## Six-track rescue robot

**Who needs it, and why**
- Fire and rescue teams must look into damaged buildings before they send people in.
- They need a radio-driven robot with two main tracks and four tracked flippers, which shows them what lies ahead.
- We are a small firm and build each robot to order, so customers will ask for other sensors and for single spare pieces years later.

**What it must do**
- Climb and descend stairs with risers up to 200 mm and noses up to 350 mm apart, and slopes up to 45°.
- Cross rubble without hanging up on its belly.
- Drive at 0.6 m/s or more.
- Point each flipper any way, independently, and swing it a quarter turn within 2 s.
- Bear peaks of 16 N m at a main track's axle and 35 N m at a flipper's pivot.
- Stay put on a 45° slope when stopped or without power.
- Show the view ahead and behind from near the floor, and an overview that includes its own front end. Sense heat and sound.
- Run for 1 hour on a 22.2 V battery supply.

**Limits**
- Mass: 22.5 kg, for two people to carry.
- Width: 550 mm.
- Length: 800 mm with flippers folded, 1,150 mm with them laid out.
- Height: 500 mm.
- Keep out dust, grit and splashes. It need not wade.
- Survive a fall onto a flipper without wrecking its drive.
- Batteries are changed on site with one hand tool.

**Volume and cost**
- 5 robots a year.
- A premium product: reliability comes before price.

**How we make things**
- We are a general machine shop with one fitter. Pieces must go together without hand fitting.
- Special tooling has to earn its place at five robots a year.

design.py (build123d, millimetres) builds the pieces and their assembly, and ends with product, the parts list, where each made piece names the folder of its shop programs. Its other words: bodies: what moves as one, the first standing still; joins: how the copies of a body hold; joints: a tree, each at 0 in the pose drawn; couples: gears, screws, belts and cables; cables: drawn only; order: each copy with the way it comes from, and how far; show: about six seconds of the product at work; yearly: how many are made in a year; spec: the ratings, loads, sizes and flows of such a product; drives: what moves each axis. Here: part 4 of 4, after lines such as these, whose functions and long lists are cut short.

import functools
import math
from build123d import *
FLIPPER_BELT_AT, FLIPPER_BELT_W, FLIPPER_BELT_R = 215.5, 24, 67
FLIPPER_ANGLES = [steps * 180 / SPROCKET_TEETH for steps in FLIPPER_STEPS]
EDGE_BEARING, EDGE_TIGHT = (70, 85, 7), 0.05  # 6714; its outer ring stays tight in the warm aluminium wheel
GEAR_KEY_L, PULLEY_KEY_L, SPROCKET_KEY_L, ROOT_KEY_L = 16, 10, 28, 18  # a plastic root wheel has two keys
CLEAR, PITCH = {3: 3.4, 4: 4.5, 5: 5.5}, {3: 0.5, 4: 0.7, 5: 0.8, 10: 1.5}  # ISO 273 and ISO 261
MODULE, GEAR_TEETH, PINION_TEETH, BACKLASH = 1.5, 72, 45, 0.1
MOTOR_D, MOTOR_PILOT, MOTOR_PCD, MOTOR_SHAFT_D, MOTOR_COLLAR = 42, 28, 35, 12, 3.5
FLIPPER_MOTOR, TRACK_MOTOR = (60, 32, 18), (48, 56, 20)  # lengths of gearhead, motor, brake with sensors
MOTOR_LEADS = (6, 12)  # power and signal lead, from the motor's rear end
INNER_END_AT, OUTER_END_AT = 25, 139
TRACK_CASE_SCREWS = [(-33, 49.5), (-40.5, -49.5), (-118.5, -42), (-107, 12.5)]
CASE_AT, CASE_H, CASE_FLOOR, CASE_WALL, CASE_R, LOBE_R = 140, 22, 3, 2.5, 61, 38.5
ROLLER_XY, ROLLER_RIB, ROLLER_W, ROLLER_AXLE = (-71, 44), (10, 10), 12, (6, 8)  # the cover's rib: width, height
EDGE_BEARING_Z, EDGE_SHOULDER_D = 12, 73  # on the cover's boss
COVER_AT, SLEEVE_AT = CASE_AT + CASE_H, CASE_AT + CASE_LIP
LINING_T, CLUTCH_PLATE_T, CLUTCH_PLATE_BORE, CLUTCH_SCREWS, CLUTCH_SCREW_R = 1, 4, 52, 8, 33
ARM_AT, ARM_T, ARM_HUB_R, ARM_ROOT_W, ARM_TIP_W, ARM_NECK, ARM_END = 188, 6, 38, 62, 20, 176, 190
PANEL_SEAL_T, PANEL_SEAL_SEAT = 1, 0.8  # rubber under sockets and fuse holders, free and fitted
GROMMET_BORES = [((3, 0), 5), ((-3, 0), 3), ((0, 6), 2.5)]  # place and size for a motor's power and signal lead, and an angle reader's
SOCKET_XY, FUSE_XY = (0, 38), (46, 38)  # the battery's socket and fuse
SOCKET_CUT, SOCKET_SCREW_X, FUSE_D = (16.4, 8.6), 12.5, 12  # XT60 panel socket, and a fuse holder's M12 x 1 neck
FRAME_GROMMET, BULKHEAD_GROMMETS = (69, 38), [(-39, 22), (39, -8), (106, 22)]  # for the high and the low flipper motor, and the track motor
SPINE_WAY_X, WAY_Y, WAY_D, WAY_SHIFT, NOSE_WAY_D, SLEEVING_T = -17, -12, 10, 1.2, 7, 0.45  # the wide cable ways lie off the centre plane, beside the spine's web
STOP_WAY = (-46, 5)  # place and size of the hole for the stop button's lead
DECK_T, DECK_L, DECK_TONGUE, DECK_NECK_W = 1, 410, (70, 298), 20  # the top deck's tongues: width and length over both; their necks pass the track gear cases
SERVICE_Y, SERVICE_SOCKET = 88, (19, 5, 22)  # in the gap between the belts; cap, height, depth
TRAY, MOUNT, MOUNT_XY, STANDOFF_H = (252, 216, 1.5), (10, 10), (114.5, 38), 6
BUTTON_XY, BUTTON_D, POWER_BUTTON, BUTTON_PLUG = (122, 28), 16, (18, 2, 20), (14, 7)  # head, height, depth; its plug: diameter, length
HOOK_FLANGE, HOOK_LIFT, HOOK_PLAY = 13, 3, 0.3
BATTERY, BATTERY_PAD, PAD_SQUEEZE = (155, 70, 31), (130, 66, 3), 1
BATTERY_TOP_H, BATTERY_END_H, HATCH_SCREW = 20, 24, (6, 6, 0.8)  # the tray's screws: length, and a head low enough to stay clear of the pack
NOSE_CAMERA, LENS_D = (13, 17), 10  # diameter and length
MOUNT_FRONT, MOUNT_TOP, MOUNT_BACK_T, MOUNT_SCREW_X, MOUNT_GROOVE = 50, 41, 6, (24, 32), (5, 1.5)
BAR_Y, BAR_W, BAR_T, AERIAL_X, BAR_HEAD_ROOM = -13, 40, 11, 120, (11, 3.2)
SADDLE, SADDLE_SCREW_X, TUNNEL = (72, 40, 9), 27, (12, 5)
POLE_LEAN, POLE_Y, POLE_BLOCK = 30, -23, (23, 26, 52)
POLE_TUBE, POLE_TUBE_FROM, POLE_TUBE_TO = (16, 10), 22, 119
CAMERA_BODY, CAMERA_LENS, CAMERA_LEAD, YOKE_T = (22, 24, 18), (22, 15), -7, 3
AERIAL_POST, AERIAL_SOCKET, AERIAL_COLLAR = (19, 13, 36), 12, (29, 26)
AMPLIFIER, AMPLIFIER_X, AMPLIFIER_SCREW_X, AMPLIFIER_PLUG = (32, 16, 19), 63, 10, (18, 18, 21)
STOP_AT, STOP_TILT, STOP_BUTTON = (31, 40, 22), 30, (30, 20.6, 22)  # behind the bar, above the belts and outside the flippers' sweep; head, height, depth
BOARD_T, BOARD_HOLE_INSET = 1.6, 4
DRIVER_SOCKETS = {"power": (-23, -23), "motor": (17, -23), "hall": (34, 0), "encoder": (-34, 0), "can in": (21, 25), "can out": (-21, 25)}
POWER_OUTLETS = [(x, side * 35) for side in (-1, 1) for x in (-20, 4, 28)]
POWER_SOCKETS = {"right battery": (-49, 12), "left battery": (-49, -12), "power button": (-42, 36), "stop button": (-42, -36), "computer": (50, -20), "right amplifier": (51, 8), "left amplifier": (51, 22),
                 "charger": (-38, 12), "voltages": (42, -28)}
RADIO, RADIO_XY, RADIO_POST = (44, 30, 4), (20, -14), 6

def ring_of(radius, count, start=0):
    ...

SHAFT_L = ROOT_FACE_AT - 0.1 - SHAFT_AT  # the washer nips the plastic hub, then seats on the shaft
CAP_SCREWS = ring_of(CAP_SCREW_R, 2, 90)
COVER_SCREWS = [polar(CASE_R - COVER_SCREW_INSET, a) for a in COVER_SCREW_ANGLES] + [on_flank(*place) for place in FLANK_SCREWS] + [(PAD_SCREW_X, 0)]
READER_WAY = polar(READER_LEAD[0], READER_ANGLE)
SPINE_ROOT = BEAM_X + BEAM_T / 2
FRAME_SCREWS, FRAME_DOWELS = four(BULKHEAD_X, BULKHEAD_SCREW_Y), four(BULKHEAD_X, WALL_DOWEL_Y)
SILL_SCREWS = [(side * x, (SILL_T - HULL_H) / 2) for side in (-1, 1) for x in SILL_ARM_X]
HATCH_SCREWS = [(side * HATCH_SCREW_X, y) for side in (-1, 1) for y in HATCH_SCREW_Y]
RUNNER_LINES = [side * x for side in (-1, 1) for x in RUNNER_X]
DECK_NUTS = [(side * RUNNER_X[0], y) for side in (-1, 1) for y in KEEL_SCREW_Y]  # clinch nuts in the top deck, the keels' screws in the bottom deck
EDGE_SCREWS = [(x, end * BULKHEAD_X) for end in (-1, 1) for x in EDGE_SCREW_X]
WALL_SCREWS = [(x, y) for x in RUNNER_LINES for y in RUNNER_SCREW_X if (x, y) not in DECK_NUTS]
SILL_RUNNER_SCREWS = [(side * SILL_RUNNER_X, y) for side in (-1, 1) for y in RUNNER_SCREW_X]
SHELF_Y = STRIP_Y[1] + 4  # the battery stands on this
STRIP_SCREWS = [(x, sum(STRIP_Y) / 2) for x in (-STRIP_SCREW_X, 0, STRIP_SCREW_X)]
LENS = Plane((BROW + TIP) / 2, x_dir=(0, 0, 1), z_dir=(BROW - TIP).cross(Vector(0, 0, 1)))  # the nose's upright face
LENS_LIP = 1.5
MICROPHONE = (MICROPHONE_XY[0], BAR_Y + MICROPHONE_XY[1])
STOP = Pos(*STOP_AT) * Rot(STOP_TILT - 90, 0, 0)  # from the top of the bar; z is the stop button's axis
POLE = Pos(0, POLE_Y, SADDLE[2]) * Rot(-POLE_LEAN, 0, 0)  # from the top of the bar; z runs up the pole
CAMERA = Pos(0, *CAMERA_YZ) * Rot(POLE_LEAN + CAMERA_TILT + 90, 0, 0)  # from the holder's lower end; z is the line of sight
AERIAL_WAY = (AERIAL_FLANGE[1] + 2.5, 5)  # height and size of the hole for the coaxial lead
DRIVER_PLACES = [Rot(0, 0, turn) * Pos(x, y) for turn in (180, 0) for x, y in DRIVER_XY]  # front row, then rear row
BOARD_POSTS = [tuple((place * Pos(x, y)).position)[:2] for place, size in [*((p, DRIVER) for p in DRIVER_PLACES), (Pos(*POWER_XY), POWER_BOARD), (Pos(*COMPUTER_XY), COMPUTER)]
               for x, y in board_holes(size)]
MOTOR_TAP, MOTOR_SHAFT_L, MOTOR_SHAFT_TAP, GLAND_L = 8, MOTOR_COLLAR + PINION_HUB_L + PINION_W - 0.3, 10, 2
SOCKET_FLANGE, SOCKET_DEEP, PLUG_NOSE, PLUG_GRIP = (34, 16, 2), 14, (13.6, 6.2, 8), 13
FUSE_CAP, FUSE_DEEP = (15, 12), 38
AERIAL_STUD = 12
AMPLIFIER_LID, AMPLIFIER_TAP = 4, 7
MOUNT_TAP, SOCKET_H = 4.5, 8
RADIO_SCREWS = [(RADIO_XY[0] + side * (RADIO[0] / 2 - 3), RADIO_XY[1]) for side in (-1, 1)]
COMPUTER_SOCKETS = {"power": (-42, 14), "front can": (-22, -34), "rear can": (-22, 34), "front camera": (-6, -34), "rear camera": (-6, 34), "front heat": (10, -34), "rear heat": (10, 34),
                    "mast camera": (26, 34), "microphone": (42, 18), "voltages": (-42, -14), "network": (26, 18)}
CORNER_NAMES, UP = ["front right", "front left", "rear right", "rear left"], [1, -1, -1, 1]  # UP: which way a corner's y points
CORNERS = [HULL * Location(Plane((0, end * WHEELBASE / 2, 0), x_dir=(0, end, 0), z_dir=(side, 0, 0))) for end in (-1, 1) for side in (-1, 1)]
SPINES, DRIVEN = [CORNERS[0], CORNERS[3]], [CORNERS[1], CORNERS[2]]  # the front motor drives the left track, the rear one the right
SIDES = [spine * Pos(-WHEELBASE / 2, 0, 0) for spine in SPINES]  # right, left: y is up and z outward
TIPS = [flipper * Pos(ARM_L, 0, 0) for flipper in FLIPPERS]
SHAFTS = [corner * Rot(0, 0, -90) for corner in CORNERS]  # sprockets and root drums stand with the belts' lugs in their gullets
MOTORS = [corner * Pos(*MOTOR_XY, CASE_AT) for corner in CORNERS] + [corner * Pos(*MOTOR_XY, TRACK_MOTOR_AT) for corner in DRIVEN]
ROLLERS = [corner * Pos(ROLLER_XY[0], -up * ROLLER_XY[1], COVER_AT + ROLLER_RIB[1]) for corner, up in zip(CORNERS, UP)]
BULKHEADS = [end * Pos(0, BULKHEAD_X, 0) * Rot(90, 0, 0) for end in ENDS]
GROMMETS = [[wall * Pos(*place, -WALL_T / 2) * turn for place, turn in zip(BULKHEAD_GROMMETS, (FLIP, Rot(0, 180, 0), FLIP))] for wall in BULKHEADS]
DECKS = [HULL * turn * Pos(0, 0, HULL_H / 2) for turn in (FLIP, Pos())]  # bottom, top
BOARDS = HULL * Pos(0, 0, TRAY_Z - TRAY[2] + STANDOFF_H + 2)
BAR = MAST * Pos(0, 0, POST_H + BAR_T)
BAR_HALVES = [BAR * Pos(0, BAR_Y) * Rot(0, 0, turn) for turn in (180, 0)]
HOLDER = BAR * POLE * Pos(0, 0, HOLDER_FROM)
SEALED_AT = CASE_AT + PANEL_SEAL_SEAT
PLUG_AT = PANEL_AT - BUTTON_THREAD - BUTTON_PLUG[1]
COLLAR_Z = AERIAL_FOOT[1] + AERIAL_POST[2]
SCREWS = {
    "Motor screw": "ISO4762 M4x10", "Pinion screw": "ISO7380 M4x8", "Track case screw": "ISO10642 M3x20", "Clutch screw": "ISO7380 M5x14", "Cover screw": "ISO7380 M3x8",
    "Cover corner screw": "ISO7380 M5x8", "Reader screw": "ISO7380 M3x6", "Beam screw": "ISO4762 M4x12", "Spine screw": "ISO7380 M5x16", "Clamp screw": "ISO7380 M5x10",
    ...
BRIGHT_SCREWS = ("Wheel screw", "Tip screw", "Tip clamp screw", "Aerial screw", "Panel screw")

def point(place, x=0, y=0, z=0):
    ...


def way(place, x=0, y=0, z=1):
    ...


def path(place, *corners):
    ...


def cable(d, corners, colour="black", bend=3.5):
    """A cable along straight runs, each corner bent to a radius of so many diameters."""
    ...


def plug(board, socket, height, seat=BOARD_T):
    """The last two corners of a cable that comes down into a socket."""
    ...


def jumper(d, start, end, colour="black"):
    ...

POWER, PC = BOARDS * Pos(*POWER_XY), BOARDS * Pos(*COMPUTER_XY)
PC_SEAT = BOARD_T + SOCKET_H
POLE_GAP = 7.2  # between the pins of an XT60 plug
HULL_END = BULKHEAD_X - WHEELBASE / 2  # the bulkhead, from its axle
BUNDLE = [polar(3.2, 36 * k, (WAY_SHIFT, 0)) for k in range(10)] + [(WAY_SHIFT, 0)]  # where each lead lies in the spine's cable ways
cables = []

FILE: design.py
for e, end in enumerate(("front", "rear")):
    spine, drivers, name = SPINES[e], [BOARDS * place for place in DRIVER_PLACES[3 * e:3 * e + 3]], ("left", "right")[e]
    high, low = (1, 0) if e == 0 else (2, 3)  # the corners whose flipper motors lie high and low
    for motor, length, wall, driver in zip((MOTORS[high], MOTORS[low], MOTORS[4 + e]), map(sum, (FLIPPER_MOTOR, FLIPPER_MOTOR, TRACK_MOTOR)), GROMMETS[e], drivers):
        for lead, (bore, d), socket in zip(MOTOR_LEADS, GROMMET_BORES, ("motor", "hall")):
            start = path(motor, (-MOTOR_D / 2 - GLAND_L, 0, lead - length), (-MOTOR_D / 2 - GLAND_L - 6, 0, lead - length))
            through = path(wall, (*bore, 7), (*bore, -17))
            cables.append(cable(d, start + through + plug(driver, DRIVER_SOCKETS[socket], through[0].Z - BOARDS.position.Z)))
    for k, wall, driver in zip((high, low), GROMMETS[e][::2], drivers):
        (x, y), (bore, d) = READER_WAY, GROMMET_BORES[2]
        through = path(wall, (*bore, 21), (*bore, -17))
        level = (CORNERS[k].inverse() * Pos(through[0])).position.Z + 12
        outside = path(CORNERS[k], (x, y, CASE_AT), (x, y, CASE_AT - 10), (SPINE_ROOT + 10, y, CASE_AT - 10), (SPINE_ROOT + 10, y, level))
        cables.append(cable(d, outside + through + plug(driver, DRIVER_SOCKETS["encoder"], through[0].Z - BOARDS.position.Z)))
    for outlet, driver in zip(POWER_OUTLETS[3 * e:3 * e + 3], drivers if e else drivers[::-1][1:] + drivers[2:]):
        cables.append(jumper(4, plug(POWER, outlet, 34), plug(driver, DRIVER_SOCKETS["power"], 34), "red"))
    cables.append(jumper(3, plug(PC, COMPUTER_SOCKETS[f"{end} can"], 44, PC_SEAT), plug(drivers[2], DRIVER_SOCKETS["can in"], 44), "grey"))
    cables += [jumper(3, plug(a, DRIVER_SOCKETS["can out"], 22), plug(b, DRIVER_SOCKETS["can in"], 22), "grey") for a, b in zip(drivers[:0:-1], drivers[1::-1])]
    side, (x, y), fuse_x = SIDES[e], SOCKET_XY, FUSE_XY[0]
    pack, out, back = Vector(POWER_SOCKETS[("right battery", "left battery")[e]]), SEALED_AT + SOCKET_FLANGE[2] + PLUG_GRIP, SEALED_AT - SOCKET_DEEP
    for pin, colour in ((POLE_GAP / 2, "red"), (-POLE_GAP / 2, "black")):
        cables.append(cable(3.6, path(side, (x + pin, SHELF_Y + BATTERY[1], out + 13), (x + pin, y, out + 13), (x + pin, y, out)), colour, 3.1))
    cables.append(cable(3.6, path(side, (x + POLE_GAP / 2, y, back), (x + POLE_GAP / 2, y, back - 13), (fuse_x - 5, y, back - 13)), "red"))
    cables.append(cable(3.6, path(side, (fuse_x, y, SEALED_AT - FUSE_DEEP), (fuse_x, y, CASE_AT - FUSE_DEEP - 16)) + plug(POWER, (pack.X, pack.Y - POLE_GAP / 2), 62 + 14 * e), "red"))
    cables.append(cable(3.6, path(side, (x - POLE_GAP / 2, y, back), (x - POLE_GAP / 2, y, back - 22)) + plug(POWER, (pack.X, pack.Y + POLE_GAP / 2), 62 + 14 * e)))
    u, v = BUNDLE[10]
    camera = LENS.from_local_coords((0, 0, -LENS_LIP - NOSE_CAMERA[1]))
    cables.append(cable(2, path(spine, tuple(camera), (23, -3, 0), (22, -22, 2), (-10, -28, 2), (-50, WAY_Y - v, u), (HULL_END - 16, WAY_Y - v, u)) + plug(PC, COMPUTER_SOCKETS[f"{end} camera"], 34, PC_SEAT)))
    u, v = BUNDLE[8]
    cables.append(cable(1, path(spine, (MOUNT_SCREW_X[0] + 1.5, MOUNT_TOP, 0), (MOUNT_SCREW_X[0] + 1.5, MOUNT_TOP - 4, 0), (-5, MOUNT_TOP - 4, 0), (-45, WAY_Y - v, u), (HULL_END - 16, WAY_Y - v, u))
                        + plug(PC, COMPUTER_SOCKETS[f"{end} heat"], 30, PC_SEAT), "grey"))
cables.append(jumper(4, plug(POWER, POWER_SOCKETS["computer"], 30), plug(PC, COMPUTER_SOCKETS["power"], 30, PC_SEAT), "red"))
cables.append(jumper(3, plug(POWER, POWER_SOCKETS["voltages"], 26), plug(PC, COMPUTER_SOCKETS["voltages"], 26, PC_SEAT), "grey"))
for x, d, end, colour in ((-2.5, 4, plug(POWER, POWER_SOCKETS["charger"], 54), "red"), (2.5, 3, plug(PC, COMPUTER_SOCKETS["network"], 54, PC_SEAT), "grey")):
    cables.append(cable(d, path(DECKS[1], (x, SERVICE_Y, DECK_T + PANEL_SEAL_SEAT - SERVICE_SOCKET[2])) + path(BOARDS, (x, SERVICE_Y, 54)) + end, colour))
(x, y), z = BUTTON_XY, PLUG_AT + BUTTON_PLUG[1] / 2  # the power button's lead has a loop, so that the panel can be drawn off and unplugged
slack = [(x - BUTTON_PLUG[0] / 2, y, z), (x - 21, y, z), (x - 21, -20, z), (x - 39, -20, z), (x - 39, 32, z), (*FRAME_GROMMET, z), (*FRAME_GROMMET, CASE_AT - 20), (FRAME_GROMMET[0], 14, CASE_AT - 20)]
cables.append(cable(2.5, path(SIDES[0], *slack) + plug(POWER, POWER_SOCKETS["power button"], 52)))


def along_spine(k, shift=0):
    """The k-th lead's way down the rear spine into the hull."""
    u, v = BUNDLE[k][0], BUNDLE[k][1] + shift
    return path(SPINES[1], (v - 45, 15, u), (v - 45, WAY_Y - v, u), (HULL_END - 16, WAY_Y - v, u))


def from_mast(k, height, shift=0):
    """Its way from this height over the mast bar, down the post."""
    u, v = BUNDLE[k][0], BUNDLE[k][1] + shift
    return path(BAR, (u, SPINE_WAY_X + v, height)) + path(SPINES[1], (SPINE_WAY_X + v, 40, u)) + along_spine(k, shift)


start, beside = path(BAR * STOP, (-6, 0, 2 - STOP_BUTTON[2]), (POLE_BLOCK[0] / 2 + 2 - STOP_AT[0], 0, 2 - STOP_BUTTON[2])), POLE_BLOCK[0] / 2 + 2
down_the_post = path(BAR, (beside, STOP_WAY[0] + 5, SADDLE[2] + 1.5), (0, STOP_WAY[0], -BAR_T / 2)) + path(SPINES[1], (STOP_WAY[0], 40, 0))
cables.append(cable(2, start + down_the_post + along_spine(9) + plug(POWER, POWER_SOCKETS["stop button"], 36), "blue"))
LEAD_HEIGHT = SADDLE[2] + (SPINE_WAY_X + BUNDLE[7][1] - POLE_Y) / math.tan(math.radians(POLE_LEAN))  # where the camera's lead meets the pole's axis
cables.append(cable(2.5, path(HOLDER * CAMERA, (0, -CAMERA_BODY[1] / 2, CAMERA_LEAD), (0, -CAMERA_BODY[1] / 2 - 9.2, CAMERA_LEAD)) + path(BAR * POLE, (0, 0, POLE_TUBE_FROM)) + from_mast(7, LEAD_HEIGHT)
                    + plug(PC, COMPUTER_SOCKETS["mast camera"], 38, PC_SEAT)))
for pin, colour in ((-0.5, "black"), (0.5, "grey")):
    x, y = COMPUTER_SOCKETS["microphone"]
    cables.append(cable(1, path(BAR, (MICROPHONE[0] - 4.5, MICROPHONE[1] + pin, 2), (52, MICROPHONE[1] + pin, 2), (42, SPINE_WAY_X + pin, 2.5)) + from_mast(0, 2.5, pin)
                        + plug(PC, (x + 2 * pin, y), 40, PC_SEAT), colour))
for side, half, name, leads in zip((-1, 1), BAR_HALVES, ("right", "left"), ((4, 5, 3), (1, 6, 2))):
    socket_x, inner = AMPLIFIER_X + AMPLIFIER[0] / 2, side * (AMPLIFIER_X - AMPLIFIER[0] / 2)
    cables.append(cable(1.8, path(half, (socket_x + AMPLIFIER_PLUG[0], 0, AERIAL_WAY[0]), (AERIAL_X, 0, AERIAL_WAY[0]), (AERIAL_X, 0, COLLAR_Z + AERIAL_COLLAR[1] - AERIAL_STUD))))
    cables.append(cable(1.4, path(BAR, (inner, BAR_Y + 1, 2.5), (side * 14, BAR_Y + 1, 2.5)) + from_mast(leads[2], 2.5) + plug(PC, (RADIO_XY[0] + 8 * side, RADIO_XY[1]), 42, BOARD_T + RADIO_POST + RADIO[2])))
    for k, colour, z, pin in zip(leads, ("red", "blue"), (15, 9), (-1.25, 1.25)):
        x, y = POWER_SOCKETS[f"{name} amplifier"]
        cables.append(cable(1.5, path(BAR, (side * (socket_x + 5), BAR_Y - AMPLIFIER_PLUG[1] / 2, z), (side * (socket_x + 5), BAR_Y - 17, z), (side * 56, BAR_Y - 17, z - 3), (side * 41, SPINE_WAY_X + 1 + pin, 2.5))
                            + from_mast(k, 2.5) + plug(POWER, (x, y + pin), 32), colour))

# ======== The product

def made(name, material, finish, threads=()):
    entry = {"folder": name.lower().replace(" ", "_"), "material": material, "finish": finish}
    return {name: entry | ({"threads": list(threads)} if threads else {})}


def bought(name, sold_as, material, finish, grams, threads=(), **more):
    return {name: {"bought": sold_as, "material": material, "finish": finish, "grams": grams, **({"threads": list(threads)} if threads else {}), **more}}


def thread(d, start, end, male=False, pitch=None):
    return {"male": male, "d": d, "pitch": pitch or PITCH[d], "from": list(start), "to": list(end)}


def nth(name, k, per=1):
    """The copies of a piece in the k-th corner, side or end, which has `per` of them."""
    return [f"{name}-{k * per + i + 1}" for i in range(per)]


def one(name, k=0):
    return f"{name}-{k + 1}"


AL, AL_HARD, AL_SHEET, ACETAL = "aluminium 6061-T6", "aluminium 7075-T6", "aluminium 5052-H32", "acetal (POM)"
BLACK, BRIGHT, GREY, WHITE = "black anodised", "polished aluminium", "aluminium", "#f0eee4 plastic"
FLIPPER_UNIT = "brushless planetary gear motor 42 mm, 24 V 50 W, 319 to 1, 15.5 N m and 25 N m peak, 16 rpm, keyed shaft 12 x 17, with spring-applied brake and Hall sensors"
TRACK_UNIT = "brushless planetary gear motor 42 mm, 24 V 120 W, 28 to 1, 5.4 N m and 11 N m peak, 172 rpm, keyed shaft 12 x 17, with spring-applied brake, Hall sensors and encoder"
ENCODER_UNIT = "absolute magnetic encoder ring 106, bore 100, with potted radial reader, IP67, 3.3 V"
AERIAL_UNIT, AMPLIFIER_UNIT = "2.4 GHz rod aerial 5 dBi with M10 panel base", "2.4 GHz aerial amplifier module 12 V 2 W"
MOTOR_THREADS = [thread(4, (x, y, 0), (x, y, -MOTOR_TAP - 1)) for x, y in ring_of(MOTOR_PCD / 2, 4, 45)]
SHAFT_THREAD = [thread(4, (0, 0, MOTOR_SHAFT_L), (0, 0, MOTOR_SHAFT_L - MOTOR_SHAFT_TAP))]

pieces = {
    **made("Spine", AL, BLACK), **made("Cross beam", AL, BLACK), **made("Side frame", AL, BLACK), **made("Bulkhead", AL, BLACK),
    **made("Top deck", AL_SHEET, BLACK), **made("Bottom deck", AL_SHEET, BLACK), **made("Runner", "HDPE", "black plastic"), **made("Keel", AL_HARD, GREY),
    **made("Jack block", AL, GREY), **made("Sill", AL, BLACK), **made("Deck gasket", "foam", "black foam"), **made("Hatch gasket", "foam", "black foam"),  # closed-cell EPDM
    **made("Track case", "PA12", "#34363a plastic"), **made("Track case lid", "PA12", "#34363a plastic"), **made("Guide disc", AL, BRIGHT), **made("Edge wheel", AL, BLACK),
    **made("Pinion", "alloy steel 42CrMo4", "blackened steel"), **made("Track gear", AL_HARD, "dark grey anodised"), **made("Flipper gear", AL_HARD, "dark grey anodised"),
    **made("Track shaft", AL_HARD, GREY), **made("Pulley end", AL, BRIGHT), **made("Pulley tube", AL, GREY), **made("Edge roller", ACETAL, WHITE),
    **made("Sprocket", AL, "dark grey anodised"), **made("Bearing cap", AL, GREY), **made("Main tread", "rubber NR", "#26282c rubber"), **made("Flipper tread", "rubber NR", "#26282c rubber"),
    **bought("Main band", "seamless woven flat belt 1440 x 166 x 1, polyester cords, nylon sliding face, one row of holes, 12 N/mm at 1 %", "fabric", "black fabric", 250, flexible=True),
    **bought("Flipper band", "seamless woven flat belt 756 x 20 x 1, aramid cords, nylon sliding face, one row of holes, 45 N/mm at 1 %", "fabric", "black fabric", 16, flexible=True),
    **made("Gear case", AL, BLACK), **made("Gear cover", AL, BLACK), **made("Flipper sleeve", AL_HARD, "dark grey anodised"),
    **made("Clutch lining", "phenolic laminate", "brown plastic"), **made("Clutch plate", AL_HARD, GREY),
    **made("Arm", AL_HARD, GREY), **made("Root spacer", "stainless steel 303", "stainless steel"), **made("Root wheel", ACETAL, WHITE), **made("Root rim", AL, BRIGHT),
    **made("Root drum", AL, BRIGHT), **made("Root flange", AL_SHEET, BRIGHT), **made("Tip block", AL, BRIGHT), **made("Tip pin", "stainless steel 303", "stainless steel"),
    **made("Tip spacer", "stainless steel 303", "stainless steel"), **made("Tip wheel", ACETAL, WHITE),
    **made("Battery tray", AL_SHEET, BLACK), **made("Battery pad", "foam", "black foam"), **made("Right panel", AL_SHEET, "gloss black paint"), **made("Left panel", AL_SHEET, "gloss black paint"),
    **made("Panel strip", AL_SHEET, "dark grey anodised"),
    **made("Nose", "PA12", "#ece6cc plastic"), **made("Sensor mount", AL, BRIGHT),
    **made("Mast post", AL, BLACK), **made("Mast bar", ACETAL, "#26282c plastic"), **made("Pole foot", "PA12", "#34363a plastic"), **made("Pole tube", AL, "#55534a anodised"),
    **made("Pole rod", "alloy steel 42CrMo4", "black paint"), **made("Camera holder", "PA12", "black plastic"), **made("Aerial foot", AL, BLACK), **made("Aerial post", AL, GREY),
    **made("Aerial collar", AL, BLACK), **made("Stop bracket", "PA12", "#34363a plastic"), **made("Board tray", AL_SHEET, GREY), **made("Driver board", "FR4", "green"), **made("Power board", "FR4", "green"),
    **{name: {"bought": size} | ({"finish": "zinc steel"} if name in BRIGHT_SCREWS else {}) for name, size in SCREWS.items()},
    **{f"{name} bearing {ring} ring": {"bought": size} for name, size in (("Shaft", "BEARING 6902"), ("Tip", "BEARING 6000")) for ring in ("inner", "outer")},
    **bought("Case bearing inner ring", "ball bearing 6806-2RS, 30 x 42 x 7", "bearing steel", "ground steel", 10),
    **bought("Case bearing outer ring", "ball bearing 6806-2RS, 30 x 42 x 7", "bearing steel", "ground steel", 16),
    **bought("Cover bearing inner ring", "ball bearing 6810-2RS, 50 x 65 x 7", "bearing steel", "ground steel", 21),
    **bought("Cover bearing outer ring", "ball bearing 6810-2RS, 50 x 65 x 7", "bearing steel", "ground steel", 30),
    **bought("Edge bearing inner ring", "ball bearing 6714-2RS, 70 x 85 x 7", "bearing steel", "ground steel", 30),
    **bought("Edge bearing outer ring", "ball bearing 6714-2RS, 70 x 85 x 7", "bearing steel", "ground steel", 42),
    "Jack nut": {"bought": "ISO4035 M5"}, "Clinch nut": {"bought": "CLINCH M3"}, "Standoff": {"bought": "STANDOFF M3x8"},
    "Cover dowel": {"bought": "ISO2338 3x8"}, "Arm dowel": {"bought": "ISO2338 4x12"},
    "Frame dowel": {"bought": "ISO2338 4x10"}, "Wall dowel": {"bought": "ISO2338 3x10"},
    **bought("Flipper motor", FLIPPER_UNIT, "steel and aluminium", "dark grey steel", 580, MOTOR_THREADS), **bought("Flipper motor shaft", FLIPPER_UNIT, "steel C45", "steel", 24, SHAFT_THREAD),
    **bought("Track motor", TRACK_UNIT, "steel and aluminium", "dark grey steel", 700, MOTOR_THREADS), **bought("Track motor shaft", TRACK_UNIT, "steel C45", "steel", 24, SHAFT_THREAD),
    **bought("Encoder ring", ENCODER_UNIT, "steel and magnetic rubber", "grey steel", 24), **bought("Encoder reader", ENCODER_UNIT, "FR4 and epoxy", "#1d5a36 plastic", 4),
    **bought("Track seal", "rotary shaft seal 28 x 35 x 4, nbr", "rubber", "black rubber", 2.2),
    **bought("Cover seal", "rotary shaft seal 50 x 62 x 5, nbr", "rubber", "black rubber", 8), **bought("Arm seal", "rotary shaft seal 18 x 24 x 3, nbr", "rubber", "black rubber", 1.2),
    **{f"{name} key": {"bought": f"parallel key DIN6885 A 5 x 5 x {length}, steel C45", "material": "steel C45", "finish": "bright steel"}
       for name, length in (("Gear", GEAR_KEY_L), ("Pulley", PULLEY_KEY_L), ("Sprocket", SPROCKET_KEY_L), ("Root", ROOT_KEY_L))},
    **bought("Bearing circlip", "shaft circlip DIN 471 15 x 1, groove 14.3 x 1.1", "spring steel", "blackened spring steel", 0.7),
    **bought("Snap ring", "shaft snap ring SW 70 x 1.5, groove 68.2 x 1.6", "stainless spring steel", "stainless steel", 5.9, flexible=True),
    **bought("Hatch screw", "ultra-low head socket screw M3x6, head 6 x 0.8", "stainless steel", "stainless steel", 0.5, [thread(3, (0, 0, 0), (0, 0, -HATCH_SCREW[0]), True)]),
    **bought("Drain plug", "blind rubber grommet for a 10 mm hole, 1 mm panel", "rubber EPDM", "black rubber", 0.8, flexible=True),
    **bought("Socket gasket", "flat gasket for an XT60EW socket, 1 mm, epdm", "rubber EPDM", "black rubber", 0.4),
    **bought("Fuse holder seal", "sealing ring 12 x 15 x 1, epdm", "rubber EPDM", "black rubber", 0.1), **bought("Service socket seal", "sealing ring 16 x 19 x 1, epdm", "rubber EPDM", "black rubber", 0.1),
    **bought("Circlip", "shaft circlip DIN 471 17 x 1, groove 16.2 x 1.1", "spring steel", "blackened spring steel", 0.8),
    **bought("Clutch spring", "stack of 7 disc springs in series, DIN 2093 A, 12.5 x 6.2 x 0.7, 660 N", "spring steel 51CrV4", "phosphated, dark grey", 3.6, flexible=True),
    **bought("Roller screw", "shoulder screw 6 x 8, M5, ISO 7379, 12.9", "alloy steel 12.9", "steel", 5, [thread(5, (0, 0, -2.4), (0, 0, -9.5), True)]),
    **bought("Pinion washer", "large or penny washer M4, 16 x 1.2, zinc steel", "steel", "zinc steel", 1.8),
    **bought("Wheel washer", "large or penny washer M5, 20 x 1.2, zinc steel", "steel", "zinc steel", 2.8),
    **bought("Tip washer", "large or penny washer ISO7093 M5, 15 x 1, zinc steel", "steel", "zinc steel", 1.2),
    **{name: {"bought": f"{kind} for a {hole} mm hole, 1.5 mm panel, IP54", "material": "rubber", "finish": "black rubber", "flexible": True} for name, kind, hole in (
        ("Grommet", "split sealing grommet for three cables", 25), ("Motor grommet", "split sealing grommet for two cables", 25), ("Loom grommet", "split sealing grommet for a loom", 16),
        ("Button grommet", "split sealing grommet for one cable", 16), ("Blind grommet", "blind rubber grommet", 16))},
    **bought("Rubber mount", "rubber buffer 10 x 10, tapped M3 at both ends", "rubber", "black rubber", 2, [thread(3, (0, 0, 0), (0, 0, MOUNT_TAP)), thread(3, (0, 0, MOUNT[1]), (0, 0, MOUNT[1] - MOUNT_TAP))]),
    **bought("Battery", "hard-case lithium polymer battery pack 11.1 V 10 Ah 40 A with protection board and thermistor", "cells in an ABS case", "dark blue plastic", 740),
    **bought("Battery socket", "XT60EW sealed panel socket, 30 A, IP67", "nylon and brass", "yellow plastic", 6), **bought("Battery plug", "XT60W sealed plug, 30 A, IP67", "nylon and brass", "yellow plastic", 5),
    **bought("Fuse holder", "panel fuse holder M12 with 6.3 x 32 fuse, 30 A 32 V, IP67", "plastic and brass", "black plastic", 10, [thread(FUSE_D, (0, 0, 0), (0, 0, -12), True, 1)]),
    **bought("Fuse holder nut", "panel nut M12 x 1", "brass", "nickel", 2, [thread(FUSE_D, (0, 0, 0), (0, 0, 3), False, 1)]),
    **{f"{way} sleeving": {"bought": f"insulating sleeving {size} x 0.45, cut to length", "material": "PVC", "finish": "black plastic"} for way, size in (("Hull", 9), ("Mast", 9), ("Nose", 6), ("Sensor", 4), ("Aerial", 4), ("Stop", 4))},
    **bought("Power button", "flush latching power switch with blue ring light, 16 mm, 24 V 3 A", "stainless steel", "#3a48d8 plastic", 14, [thread(BUTTON_D, (0, 0, 0), (0, 0, -12), True, 1)]),
    **bought("Stop button", "emergency stop button 16 mm, 30 mm head, twist release, 1 NC, 3 A, IP65", "plastic", "red plastic", 23, [thread(BUTTON_D, (0, 0, 0), (0, 0, -12), True, 1)]),
    **bought("Button plug", "push-on plug for a 16 mm switch, 3 poles, 3 A", "nylon and brass", "black plastic", 2),
    **bought("Service socket", "GX16 panel socket, 7 poles, 5 A, with cap, IP65", "zinc and nylon", "black plastic", 14, [thread(BUTTON_D, (0, 0, 0), (0, 0, -12), True, 1)]),
    **bought("Button nut", "panel nut M16 x 1", "brass", "nickel", 3, [thread(BUTTON_D, (0, 0, 0), (0, 0, 3), False, 1)]),
    **bought("Nose camera", "miniature video camera 13 mm, 5 V 0.5 W", "aluminium and glass", "black plastic", 7),
    **bought("Heat sensor", "thermopile array heat sensor module 5 V 0.1 W", "plastic", "#26282c plastic", 6),
    **bought("Mast camera", "wide-angle video camera 22 x 24, 5 V 0.8 W", "aluminium and glass", "black plastic", 32, [thread(3, (side * CAMERA_BODY[0] / 2, 0, 0), (side * (CAMERA_BODY[0] / 2 - 6), 0, 0)) for side in (-1, 1)]),
    **bought("Aerial plug", AERIAL_UNIT, "brass", "nickel", 22, [thread(10, (0, 0, 0), (0, 0, -AERIAL_STUD), True)]), **bought("Aerial rod", AERIAL_UNIT, "plastic", "#34363a plastic", 14),
    **bought("Amplifier", AMPLIFIER_UNIT, "FR4", "#8a3a1c plastic", 14, [thread(3, (x, 0, 0), (x, 0, AMPLIFIER_TAP)) for x in (-AMPLIFIER_SCREW_X, AMPLIFIER_SCREW_X)]),
    **bought("Amplifier lid", AMPLIFIER_UNIT, "tin plate", "white paint", 3), **bought("Amplifier socket", AMPLIFIER_UNIT, "plastic", "black plastic", 6),
    **bought("Microphone", "electret stalk microphone with foam shield and M4 stud", "plastic", "black plastic", 6, [thread(4, (0, 0, 0), (0, 0, -8), True)]),
    **bought("Computer", "single-board computer 5 V 8 W with CAN, network port, inertial sensor, three video and four analogue inputs and heat sink", "FR4 and aluminium", "#1d5a36 plastic", 110,
             [thread(3, (x, y, BOARD_T + RADIO_POST), (x, y, BOARD_T)) for x, y in RADIO_SCREWS]),
    **bought("Radio card", "wireless LAN card 2.4 GHz, 3.3 V 1.5 W", "FR4", "tin", 10),
}

bodies, joints, couples, drives, joins = {"frame": []}, [], [], [], []
RATIO = GEAR_TEETH / PINION_TEETH
PANELS, SIDE_GROMMETS = ["Right panel-1", "Left panel-1"], ["Button grommet-1", "Blind grommet-1"]
TRACK_OF = {1: 0, 2: 1}  # driven corner: its track motor


def hinge(name, on, place, z, copies, **more):
    bodies[name] = copies
    joints.append({"name": name, "type": "hinge", "on": on, "moves": name, "at": point(place, z=z), "axis": [1, 0, 0], **more})


def held(k, *counts):
    return [copy for name, per in counts for copy in nth(name, k, per)]


def inner_wheel(k):
    """What the k-th shaft carries beside the spine."""
    return one("Track gear", TRACK_OF[k]) if k in TRACK_OF else one("Guide disc", k // 2)


def tray_nuts(e):
    return [one("Clinch nut", len(DECK_NUTS) + len(STRIP_SCREWS) * e + i) for i in range(len(STRIP_SCREWS))]


def wall_grommets(e):
    return held(e, ("Grommet", 2), ("Motor grommet", 1), ("Loom grommet", 1))


def wall_dowels(e, side):
    """The dowels between a bulkhead and a side frame."""
    return [one("Wall dowel", 4 * side + i) for i, (x, _) in enumerate(FRAME_DOWELS) if (x > 0) == (e == side)]


PULLEY_NAMES = ["front right pulley", "left track", "right track", "rear left pulley"]

for k, name in enumerate(CORNER_NAMES):
    pulley, flipper = PULLEY_NAMES[k], f"{name} flipper"
    sleeve_ring = one("Shaft bearing outer ring", 2 * k + 1)
    hinge(pulley, "frame", CORNERS[k], INNER_END_AT, held(k, ("Track shaft", 1), ("Shaft bearing inner ring", 2), ("Bearing circlip", 1), ("Gear key", 1), ("Pulley key", 2), ("Pulley end", 4), ("Pulley tube", 2),
          ("Root spacer", 1), ("Root key", 2), ("Root wheel", 1), ("Root rim", 1), ("Root drum", 1), ("Root flange", 1), ("Flange screw", 4), ("Rim screw", 4), ("Wheel washer", 1),
          ("Wheel screw", 1), ("Sprocket key", 1), ("Sprocket", 1), ("Circlip", 1)) + [inner_wheel(k)])
    # Without power, a pull of 211 N at the tip swings a flipper through this clutch, which is set to 38 N m
    hinge(flipper, "frame", CORNERS[k], ARM_AT, [sleeve_ring] + held(k, ("Flipper sleeve", 1), ("Case bearing inner ring", 1), ("Cover bearing inner ring", 1), ("Flipper gear", 1),
          ("Clutch lining", 2), ("Clutch plate", 1), ("Clutch spring", CLUTCH_SCREWS), ("Clutch screw", CLUTCH_SCREWS), ("Arm", 1), ("Arm dowel", 2), ("Arm screw", 4), ("Arm seal", 1),
          ("Encoder ring", 1), ("Tip block", 1), ("Tip jack screw", 1), ("Tip clamp screw", 1), ("Tip pin", 1), ("Tip bearing inner ring", 2), ("Tip spacer", 1),
          ("Tip washer", 1), ("Tip screw", 1), ("Flipper band", 1), ("Flipper tread", 1)))
    hinge(f"{name} tip", flipper, TIPS[k], FLIPPER_BELT_AT, held(k, ("Tip wheel", 1), ("Tip bearing outer ring", 2)))
    hinge(f"{name} pinion", "frame", MOTORS[k], 0, held(k, ("Flipper motor shaft", 1), ("Pinion", 1), ("Pinion washer", 1), ("Pinion screw", 1)))
    hinge(f"{name} roller", "frame", ROLLERS[k], ROLLER_W / 2, nth("Edge roller", k))
    hinge(f"{name} edge wheel", "frame", CORNERS[k], COVER_AT + EDGE_BEARING_Z + EDGE_BEARING[2] / 2, held(k, ("Edge wheel", 1), ("Edge bearing outer ring", 1)))
    couples += [{"follows": f"{name} pinion", "drive": flipper, "ratio": -RATIO, "between": [one("Pinion", k), one("Flipper gear", k)]},
                {"follows": f"{name} tip", "drive": pulley, "between": [one("Tip wheel", k), one("Root drum", k)], "belt": one("Flipper tread", k)}]
    drives.append({"joint": flipper, "by": [one("Flipper motor", k), one("Flipper motor shaft", k)], "rated": 24, "peak": 35, "speed": 53, "brake": True})
    joins += [[a, b, "press"] for a, b in [
        (nth("Shaft bearing inner ring", k, 2)[0], one("Track shaft", k)), (sleeve_ring, one("Flipper sleeve", k)), (one("Case bearing outer ring", k), one("Gear case", k)),
        (one("Cover bearing outer ring", k), one("Gear cover", k)), (one("Cover seal", k), one("Gear cover", k)), (one("Arm seal", k), one("Arm", k)),
        *((pin, one("Gear case", k)) for pin in nth("Cover dowel", k, 2)), *((pin, one("Flipper sleeve", k)) for pin in nth("Arm dowel", k, 2)),
        *((pin, one("Cross beam", k // 2)) for pin in nth("Frame dowel", 2 + k, 2)),
        (one("Edge bearing outer ring", k), one("Edge wheel", k)), (one("Tip pin", k), one("Tip block", k)), *((ring, one("Tip wheel", k)) for ring in nth("Tip bearing outer ring", k, 2))]]
    joins += [[part, one("Clutch plate", k), "glue"] for part in (one("Clutch lining", 2 * k), one("Encoder ring", k))]
    joins += [[one(clip, k), one(seat, k), "snap"] for clip, seat in (("Circlip", "Track shaft"), ("Bearing circlip", "Track shaft"), ("Snap ring", "Gear cover"))]
    joins += [[one("Flipper tread", k), one("Flipper band", k), "overmould"]]

for k, m in TRACK_OF.items():
    track, idler = PULLEY_NAMES[k], (k + 2) % 4
    hinge(f"{track} pinion", "frame", MOTORS[4 + m], 0, nth("Track motor shaft", m) + held(4 + m, ("Pinion", 1), ("Pinion washer", 1), ("Pinion screw", 1)))
    couples += [{"follows": f"{track} pinion", "drive": track, "ratio": -RATIO, "between": [one("Pinion", 4 + m), one("Track gear", m)]},
                {"follows": PULLEY_NAMES[idler], "drive": track, "between": [one("Sprocket", idler), one("Sprocket", k)], "belt": one("Main tread", k % 2)}]
    drives.append({"joint": track, "by": [one("Track motor", m), one("Track motor shaft", m)], "rated": 8, "peak": 16, "speed": 610, "brake": True})
    joins += [[one("Track seal", m), one("Track case lid", m), "press"], [one("Track case lid", m), one("Track case", m), "glue"]]  # the lid is bedded in silicone

for k in range(2):
    joins += [[one("Main tread", k), one("Main band", k), "overmould"], [one("Nose camera", k), one("Nose", k), "glue"], [one("Battery pad", k), one("Battery tray", k), "glue"], [one("Battery pad", 2 + k), PANELS[k], "glue"],
              [one("Aerial post", k), one("Aerial foot", k), "glue"], [one("Aerial post", k), one("Aerial collar", k), "glue"], [one("Aerial rod", k), one("Aerial plug", k), "press"],
              [one("Battery plug", k), one("Battery socket", k), "press"],  # its sprung pins hold the plug, and a hand pulls it out
              *([one(f"{way} sleeving", k), one("Spine", k), "glue"] for way in ("Hull", "Nose", "Sensor")),
              [one("Aerial sleeving", k), one("Aerial foot", k), "glue"], [one("Hatch gasket", k), one("Side frame", k), "glue"], [one("Keel", k), "Bottom deck-1", "glue"],
              *([nut_, one("Battery tray", k), "press"] for nut_ in tray_nuts(k)), [SIDE_GROMMETS[k], one("Side frame", k), "snap"],
              *([name, one("Bulkhead", k), "snap"] for name in wall_grommets(k)), *([pin, one("Spine", k), "press"] for pin in nth("Frame dowel", k, 2)),
              *([pin, one("Bulkhead", k), "press"] for side in range(2) for pin in wall_dowels(k, side))]
# Side frames, bulkheads and bottom deck are bedded in polyurethane sealant and stay together as one tub; the top deck and the battery trays come off
joins += [[a, b, "glue"] for a in nth("Side frame", 0, 2) for b in nth("Bulkhead", 0, 2)] + [["Bottom deck-1", wall, "glue"] for wall in held(0, ("Side frame", 2), ("Bulkhead", 2))]
joins += [[keel, wall, "glue"] for keel in nth("Keel", 0, 2) for wall in nth("Bulkhead", 0, 2)]
joins += [["Drain plug-1", "Bottom deck-1", "snap"], *([nut_, "Top deck-1", "press"] for nut_ in nth("Clinch nut", 0, len(DECK_NUTS)))]
joins += [["Pole tube-1", "Pole foot-1", "glue"], ["Pole rod-1", "Pole tube-1", "glue"], ["Camera holder-1", "Pole rod-1", "glue"], ["Mast sleeving-1", "Mast post-1", "glue"],
          ["Stop sleeving-1", "Spine-2", "glue"], ["Button plug-1", "Power button-1", "press"],
          *([post, "Board tray-1", "press"] for post in nth("Standoff", 0, len(BOARD_POSTS)))]


# ======== Order of assembly

UPWARD, DOWNWARD = [0, 0, 1], [0, 0, -1]


def put(copies, direction=None, travel=0):
    """One step; copies is a name, a list of names, or a group."""
    return {"put": [copies] if isinstance(copies, str) else copies} | ({"from": direction, "travel": travel} if direction else {})


def put_by(copy, *moves):
    """One step with several straight moves, from the copy's place outward; a move is a direction and a length."""
    return {"put": [copy], "path": [[length * v for v in direction] for direction, length in moves]}


def group(name, steps, direction, travel):
    """Something that is built aside and then fitted as one."""
    return [{"group": name, "steps": steps}, put(f"@{name}", direction, travel)]


def rings(name, k):
    return [one(f"{name} bearing {ring} ring", k) for ring in ("inner", "outer")]


def motor_steps(kind, k, m, out, back):
    """The k-th motor of its kind, which is the m-th of all six."""
    return [put([one(f"{kind} motor", k), one(f"{kind} motor shaft", k)], back, 30), put(nth("Motor screw", m, 4), out, 35)]


def pinion_steps(m, out):
    return [put(one(name, m), out, 25) for name in ("Pinion", "Pinion washer", "Pinion screw")]


def pulley_steps(k, out, back):
    """The shaft slides into the spine with its bearing; all else slides onto the shaft from its outer end, one piece at a time. Only the sprocket has teeth, so nothing has to be clocked."""
    name, ends, tubes, keys, sideways = CORNER_NAMES[k], nth("Pulley end", k, 4), nth("Pulley tube", k, 2), nth("Pulley key", k, 2), way(SHAFTS[k], 1, 0, 0)
    shaft = [put(one("Track shaft", k)), put(rings("Shaft", 2 * k), back, 14), put(one("Bearing circlip", k), back, 6), put(one("Gear key", k), sideways, 10)]
    steps = [*group(f"{name} shaft", shaft, out, 15), put(one("Bearing cap", k), out, SHAFT_L), put(nth("Cap screw", k, len(CAP_SCREWS)), out, 15)]
    if k in TRACK_OF:
        m = TRACK_OF[k]
        lid = [put(one("Track case lid", m)), put(one("Track seal", m), out, 10)]
        steps += [put(one("Track case", m), out, SHAFT_L), *pinion_steps(4 + m, out), put(inner_wheel(k), out, SHAFT_L), *group(f"{name} track case lid", lid, out, SHAFT_L),
                  put(nth("Track case screw", m, len(TRACK_CASE_SCREWS)), out, 30)]
    else:
        steps += [put(inner_wheel(k), out, SHAFT_L)]
    for key_, end, tube in zip(keys, ends, tubes):
        steps += [put(key_, sideways, 10), put(end, out, 200), put(tube, out, 200)]
    return [*steps, put(one("Sprocket key", k), sideways, 10), *(put(wheel, out, 130) for wheel in (ends[2], one("Sprocket", k), ends[3])), put(one("Circlip", k), out, 95)]


def case_steps(k, out, back):
    name, (inner_lining, outer_lining) = CORNER_NAMES[k], nth("Clutch lining", k, 2)
    plate = [put(one("Clutch plate", k)), put(inner_lining, out, 5), put(one("Encoder ring", k), back, 8)]
    clutch = [put(one("Flipper sleeve", k)), put(rings("Shaft", 2 * k + 1), out, 12), put(outer_lining, back, 22), put(one("Flipper gear", k), back, 22), *group(f"{name} clutch plate", plate, back, 12),
              put(nth("Clutch spring", k, CLUTCH_SCREWS), out, 40), put(nth("Clutch screw", k, CLUTCH_SCREWS), out, 48), put(nth("Arm dowel", k, 2), out, 12)]
    cover = [put(one("Gear cover", k)), put(rings("Cover", k), back, 22), put(one("Cover seal", k), out, 10), put(one("Cover corner screw", k), out, 12)]
    wheel = [put(one("Edge wheel", k)), put(rings("Edge", k), back, 18)]
    return [put(one("Gear case", k)), put(rings("Case", k), out, 25), put(nth("Cover dowel", k, 2), out, 10), put(one("Encoder reader", k), out, 25), put(nth("Reader screw", k, 2), out, 25),
            *motor_steps("Flipper", k, k, out, back), *group(f"{name} clutch", clutch, out, 30), *pinion_steps(k, out), *group(f"{name} cover", cover, out, 40),
            put(nth("Cover screw", k, len(COVER_SCREWS)), out, 30), *group(f"{name} edge wheel", wheel, out, 25), put(one("Snap ring", k), out, 10),
            put(one("Edge roller", k), out, 25), put(one("Roller screw", k), out, 30)]


def module_steps(e):
    spine = SPINES[e]
    ahead, behind, side = way(spine, 1, 0, 0), way(spine, -1, 0, 0), way(spine)
    beam = [put(one("Cross beam", e)), *(put(nth("Frame dowel", 2 + k, 2), way(CORNERS[k]), 10) for k in (2 * e, 2 * e + 1))]
    steps = [put(one("Spine", e)), put(nth("Frame dowel", e, 2), behind, 10), put(nth("Jack nut", 2 + e, 2), behind, 8), put(nth("Spine jack screw", e, 2), behind, 20),
             *motor_steps("Track", e, 4 + e, way(DRIVEN[e]), side), put(one("Nose sleeving", e), ahead, 15),
             *group(f"nose {e + 1}", [put(one("Nose", e)), put(one("Nose camera", e), way(spine * LENS.location, z=-1), 40)], ahead, 20), put(nth("Nose screw", e, 2), side, 15),
             put(one("Sensor mount", e), UPWARD, 40), put(nth("Mount screw", e, 2), UPWARD, 40), put_by(one("Sensor sleeving", e), (behind, 16), (side, 15)),
             put(one("Heat sensor", e), UPWARD, 20), put(nth("Heat sensor screw", e, 2), UPWARD, 25),
             *group(f"cross beam {e + 1}", beam, behind, 25), put(nth("Spine screw", e, 2), behind, 22), put(one("Hull sleeving", e), behind, 22)]
    for k in (2 * e, 2 * e + 1):
        out, back = way(CORNERS[k]), way(CORNERS[k], z=-1)
        steps += [*pulley_steps(k, out, back), *group(f"{CORNER_NAMES[k]} gear case", case_steps(k, out, back), out, 200), put(nth("Beam screw", k, 2), out, 30)]
    return steps


def belt_steps(kind, k):
    return [{"put": [one(f"{kind} {layer}", k)], "in_place": "wound"} for layer in ("band", "tread")]


def flipper_steps(k):
    """A flipper's belt is changed by its two end screws. With both wheels off, the main belt passes over the folded arm."""
    name, out, back = CORNER_NAMES[k], way(CORNERS[k]), way(CORNERS[k], z=-1)
    block = [put(one("Tip block", k)), put(one("Tip pin", k), out, 12)]
    arm = [put(one("Arm", k)), put(one("Arm seal", k), back, 10), *group(f"{name} tip block", block, out, 12), put(one("Tip clamp screw", k), back, 20),
           put(one("Tip jack screw", k), way(TIPS[k], 1, 0, 0), 15)]
    root = [put(one("Root rim", k)), put(one("Root wheel", k), back, 30), put(one("Root drum", k), back, 25), put(one("Root flange", k), back, 10),
            put(nth("Rim screw", k, 4), back, 28), put(nth("Flange screw", k, 4), back, 12)]
    tip = [put(one("Tip wheel", k)), put(rings("Tip", 2 * k), back, 15), put(one("Tip spacer", k), out, 22), put(rings("Tip", 2 * k + 1), out, 15)]
    wheels = [*root, *group(f"{name} tip wheel", tip, out, 32), *belt_steps("Flipper", k)]  # the endless belt is looped over both wheels in the hand
    return [*group(f"{name} arm", arm, out, 45), put(nth("Arm screw", k, 4), out, 35), put(one("Root spacer", k), out, 40),
            *(put(key_, way(SHAFTS[k], side, 0, 0), 10) for key_, side in zip(nth("Root key", k, 2), (1, -1))),
            *group(f"{name} wheels", wheels, out, 35), put(one("Wheel washer", k), out, 15), put(one("Wheel screw", k), out, 20), put(one("Tip washer", k), out, 10), put(one("Tip screw", k), out, 15)]


def deck_steps(k, direction, inward):
    name, runners, screws = ("Bottom deck-1", "Top deck-1")[k], nth("Runner", k, len(RUNNER_LINES)), nth("Runner screw", k, len(WALL_SCREWS))
    if k == 0:
        steps = [put(name), put(nth("Keel", 0, 2), inward, 10), put("Drain plug-1", direction, 8), put(nth("Rubber mount", 0, 4), inward, 10), put(nth("Tray screw", 0, 4), direction, 8)]
        runners += nth("Runner", len(RUNNER_LINES), 2)
        screws += [one("Runner screw", 2 * len(WALL_SCREWS) + i) for i in range(len(SILL_RUNNER_SCREWS + DECK_NUTS))]
    else:
        steps = [put(name), put(nth("Clinch nut", 0, len(DECK_NUTS)), inward, 5), put("Service socket seal-1", direction, 5), put("Service socket-1", direction, 25), put("Button nut-3", inward, 25)]
        screws += nth("Runner nut screw", 0, len(DECK_NUTS))
    return [*group(name[:-2].lower(), steps, direction, 30), put(nth("Deck screw", k, 4) + nth("Deck edge screw", k, len(EDGE_SCREWS)), direction, 15), put(runners, direction, 12), put(screws, direction, 18)]


def side_steps(e):
    out, back = way(SIDES[e]), way(SIDES[e], z=-1)
    return [put(one("Side frame", e)), put([SIDE_GROMMETS[e], one("Hatch gasket", e), one("Socket gasket", e)], out, 10), put(one("Battery socket", e), out, 20), put(nth("Socket screw", e, 2), out, 12),
            put(one("Sill", e), out, 10), put(nth("Sill screw", e, len(SILL_SCREWS)), back, 20)]


order = side_steps(0)
for e in range(2):
    wall = [put(one("Bulkhead", e)), put(wall_grommets(e), way(BULKHEADS[e], z=-1), 10), *(put(wall_dowels(e, side), way(SIDES[side]), 10) for side in range(2))]
    order += group(f"bulkhead {e + 1}", wall, way(SIDES[1]), 15)
order += group("left side frame", side_steps(1), way(SIDES[1]), 15)
order += [put(nth("Bulkhead screw", e, 4), way(SIDES[e]), 18) for e in range(2)]
for e in range(2):
    order += group(("front", "rear")[e] + " axle module", module_steps(e), way(SPINES[e], 1, 0, 0), 50)
for k, corner in enumerate(CORNERS):
    out, inward = way(corner), way(corner, -1, 0, 0)
    jack = [put(one("Jack block", k)), put(one("Jack nut", k), inward, 8), put(one("Jack screw", k), inward, 40)]
    order += [put(nth("Clamp screw", k, 4), out, 20), *group(f"{CORNER_NAMES[k]} jack", jack, out, 30), put(nth("Jack block screw", k, 2), out, 28)]
order += deck_steps(0, DOWNWARD, UPWARD)
boards = [put("Board tray-1"), put(nth("Standoff", 0, len(BOARD_POSTS)), DOWNWARD, 12), put(nth("Driver board", 0, 6) + ["Power board-1", "Computer-1"], UPWARD, 15), put("Radio card-1", UPWARD, 15),
          put(nth("Board screw", 0, len(BOARD_POSTS) + 2), UPWARD, 25)]
order += [*group("electronics", boards, UPWARD, 120), put(nth("Tray screw", 1, 4), UPWARD, 110)]
for e, side in enumerate(SIDES):
    order += [put(one("Fuse holder seal", e), way(side), 5), put(one("Fuse holder", e), way(side), 45), put(one("Fuse holder nut", e), way(side, z=-1), 40)]
feet = [step for k, half in enumerate(BAR_HALVES) for step in group(f"aerial foot {k + 1}", [put(one("Aerial foot", k)), put(one("Aerial sleeving", k), way(half, -1, 0, 0), 16)], UPWARD, 10)]
aerials = [*feet, put(nth("Aerial screw", 0, 8), UPWARD, 30), put(nth("Aerial post", 0, 2), UPWARD, 18), put(nth("Aerial collar", 0, 2), UPWARD, 18),
           *(put([one("Aerial plug", k), one("Aerial rod", k)], UPWARD, 18) for k in range(2))]
bar = [put("Mast bar-1"), *(put([one(name, k) for name in ("Amplifier", "Amplifier lid", "Amplifier socket")], UPWARD, 15) for k in range(2)), put(nth("Amplifier screw", 0, 4), DOWNWARD, 20),
       put("Microphone-1", UPWARD, 15), *aerials]
stop = [put("Stop bracket-1"), put("Stop button-1", way(BAR * STOP), 32), put("Button nut-2", way(BAR * STOP, z=-1), 18)]
up_pole = way(BAR * POLE)
order += [put("Mast post-1", UPWARD, 30), put(nth("Post screw", 0, 2), UPWARD, 50), put("Mast sleeving-1", UPWARD, 50), *group("mast bar", bar, UPWARD, 20), put(nth("Bar screw", 0, 2), UPWARD, 25),
          put("Pole foot-1", UPWARD, 20), put(nth("Saddle screw", 0, 4), UPWARD, 20), put("Pole tube-1", up_pole, 35), put("Pole rod-1", up_pole, 35), put("Camera holder-1", up_pole, 20),
          put("Mast camera-1", way(HOLDER * CAMERA), 30), *(put(one("Camera screw", k), [2 * k - 1, 0, 0], 12) for k in range(2)),
          *group("stop button", stop, way(BAR, 0, 1, 0), 20), put(nth("Stop bracket screw", 0, 2), way(BAR, 0, 1, 0), 30), put("Stop sleeving-1", UPWARD, 15)]
order += [put("Deck gasket-1", UPWARD, 20), *deck_steps(1, UPWARD, DOWNWARD)]  # every lead is plugged in before this deck shuts the hull
for e in range(2):
    order += belt_steps("Main", e)  # the endless belt slides on from the side with both modules slack; four jack screws at each end then tension it and square the axle
for k in range(4):
    order += flipper_steps(k)
for e, side in enumerate(SIDES):
    out, back = way(side), way(side, z=-1)
    tray = [put(one("Battery tray", e)), put(tray_nuts(e), back, 5), put(one("Battery pad", e), out, 45)]
    order += [*group(f"battery tray {e + 1}", tray, out, 50), put(nth("Hatch screw", e, len(HATCH_SCREWS)), out, 45)]  # the hatch is shut last, with the belts on
    panel = [put(PANELS[e]), put(one("Battery pad", 2 + e), back, 20)]
    panel += [put("Power button-1", out, 32), put("Button nut-1", back, 32), put("Button plug-1", back, 10)] if e == 0 else []
    order += [put(one("Battery", e), out, 45), put(one("Battery plug", e), out, 45), {"group": f"side panel {e + 1}", "steps": panel}, put_by(f"@side panel {e + 1}", (UPWARD, HOOK_LIFT), (out, 35)),
              put(one("Panel strip", e), out, 10), put(nth("Panel screw", e, 3), out, 14)]


def flippers_at(angle):
    """The joint values that raise all four flippers to this angle."""
    return {f"{name} flipper": round((angle - drawn) * (1 if name.startswith("rear") else -1), 1) for name, drawn in zip(CORNER_NAMES, FLIPPER_ANGLES)}


product = {
    "name": "Six-track rescue robot", "yearly": 5, "pieces": pieces, "bodies": bodies, "joins": joins, "joints": joints, "couples": couples, "drives": drives, "cables": cables, "order": order,
    "show": [
        {"move": flippers_at(45), "seconds": 1.5},
        {"move": {"left track": 360, "right track": 360}, "seconds": 1.5, "steady": True},
        {"move": {"left track": 540, "right track": 180}, "seconds": 1, "steady": True},
        {"move": flippers_at(180), "seconds": 1.5},
        {"move": {"front right flipper": 0, "front left flipper": 0, "rear right flipper": 0, "rear left flipper": 0}, "seconds": 2},
    ],
    "spec": {"grams": 22500, "volts": 22.2, "run_hours": 1, "loads": [{"joint": "front right flipper", "newton_metres": 35}, {"joint": "left track", "newton_metres": 16}]},
}
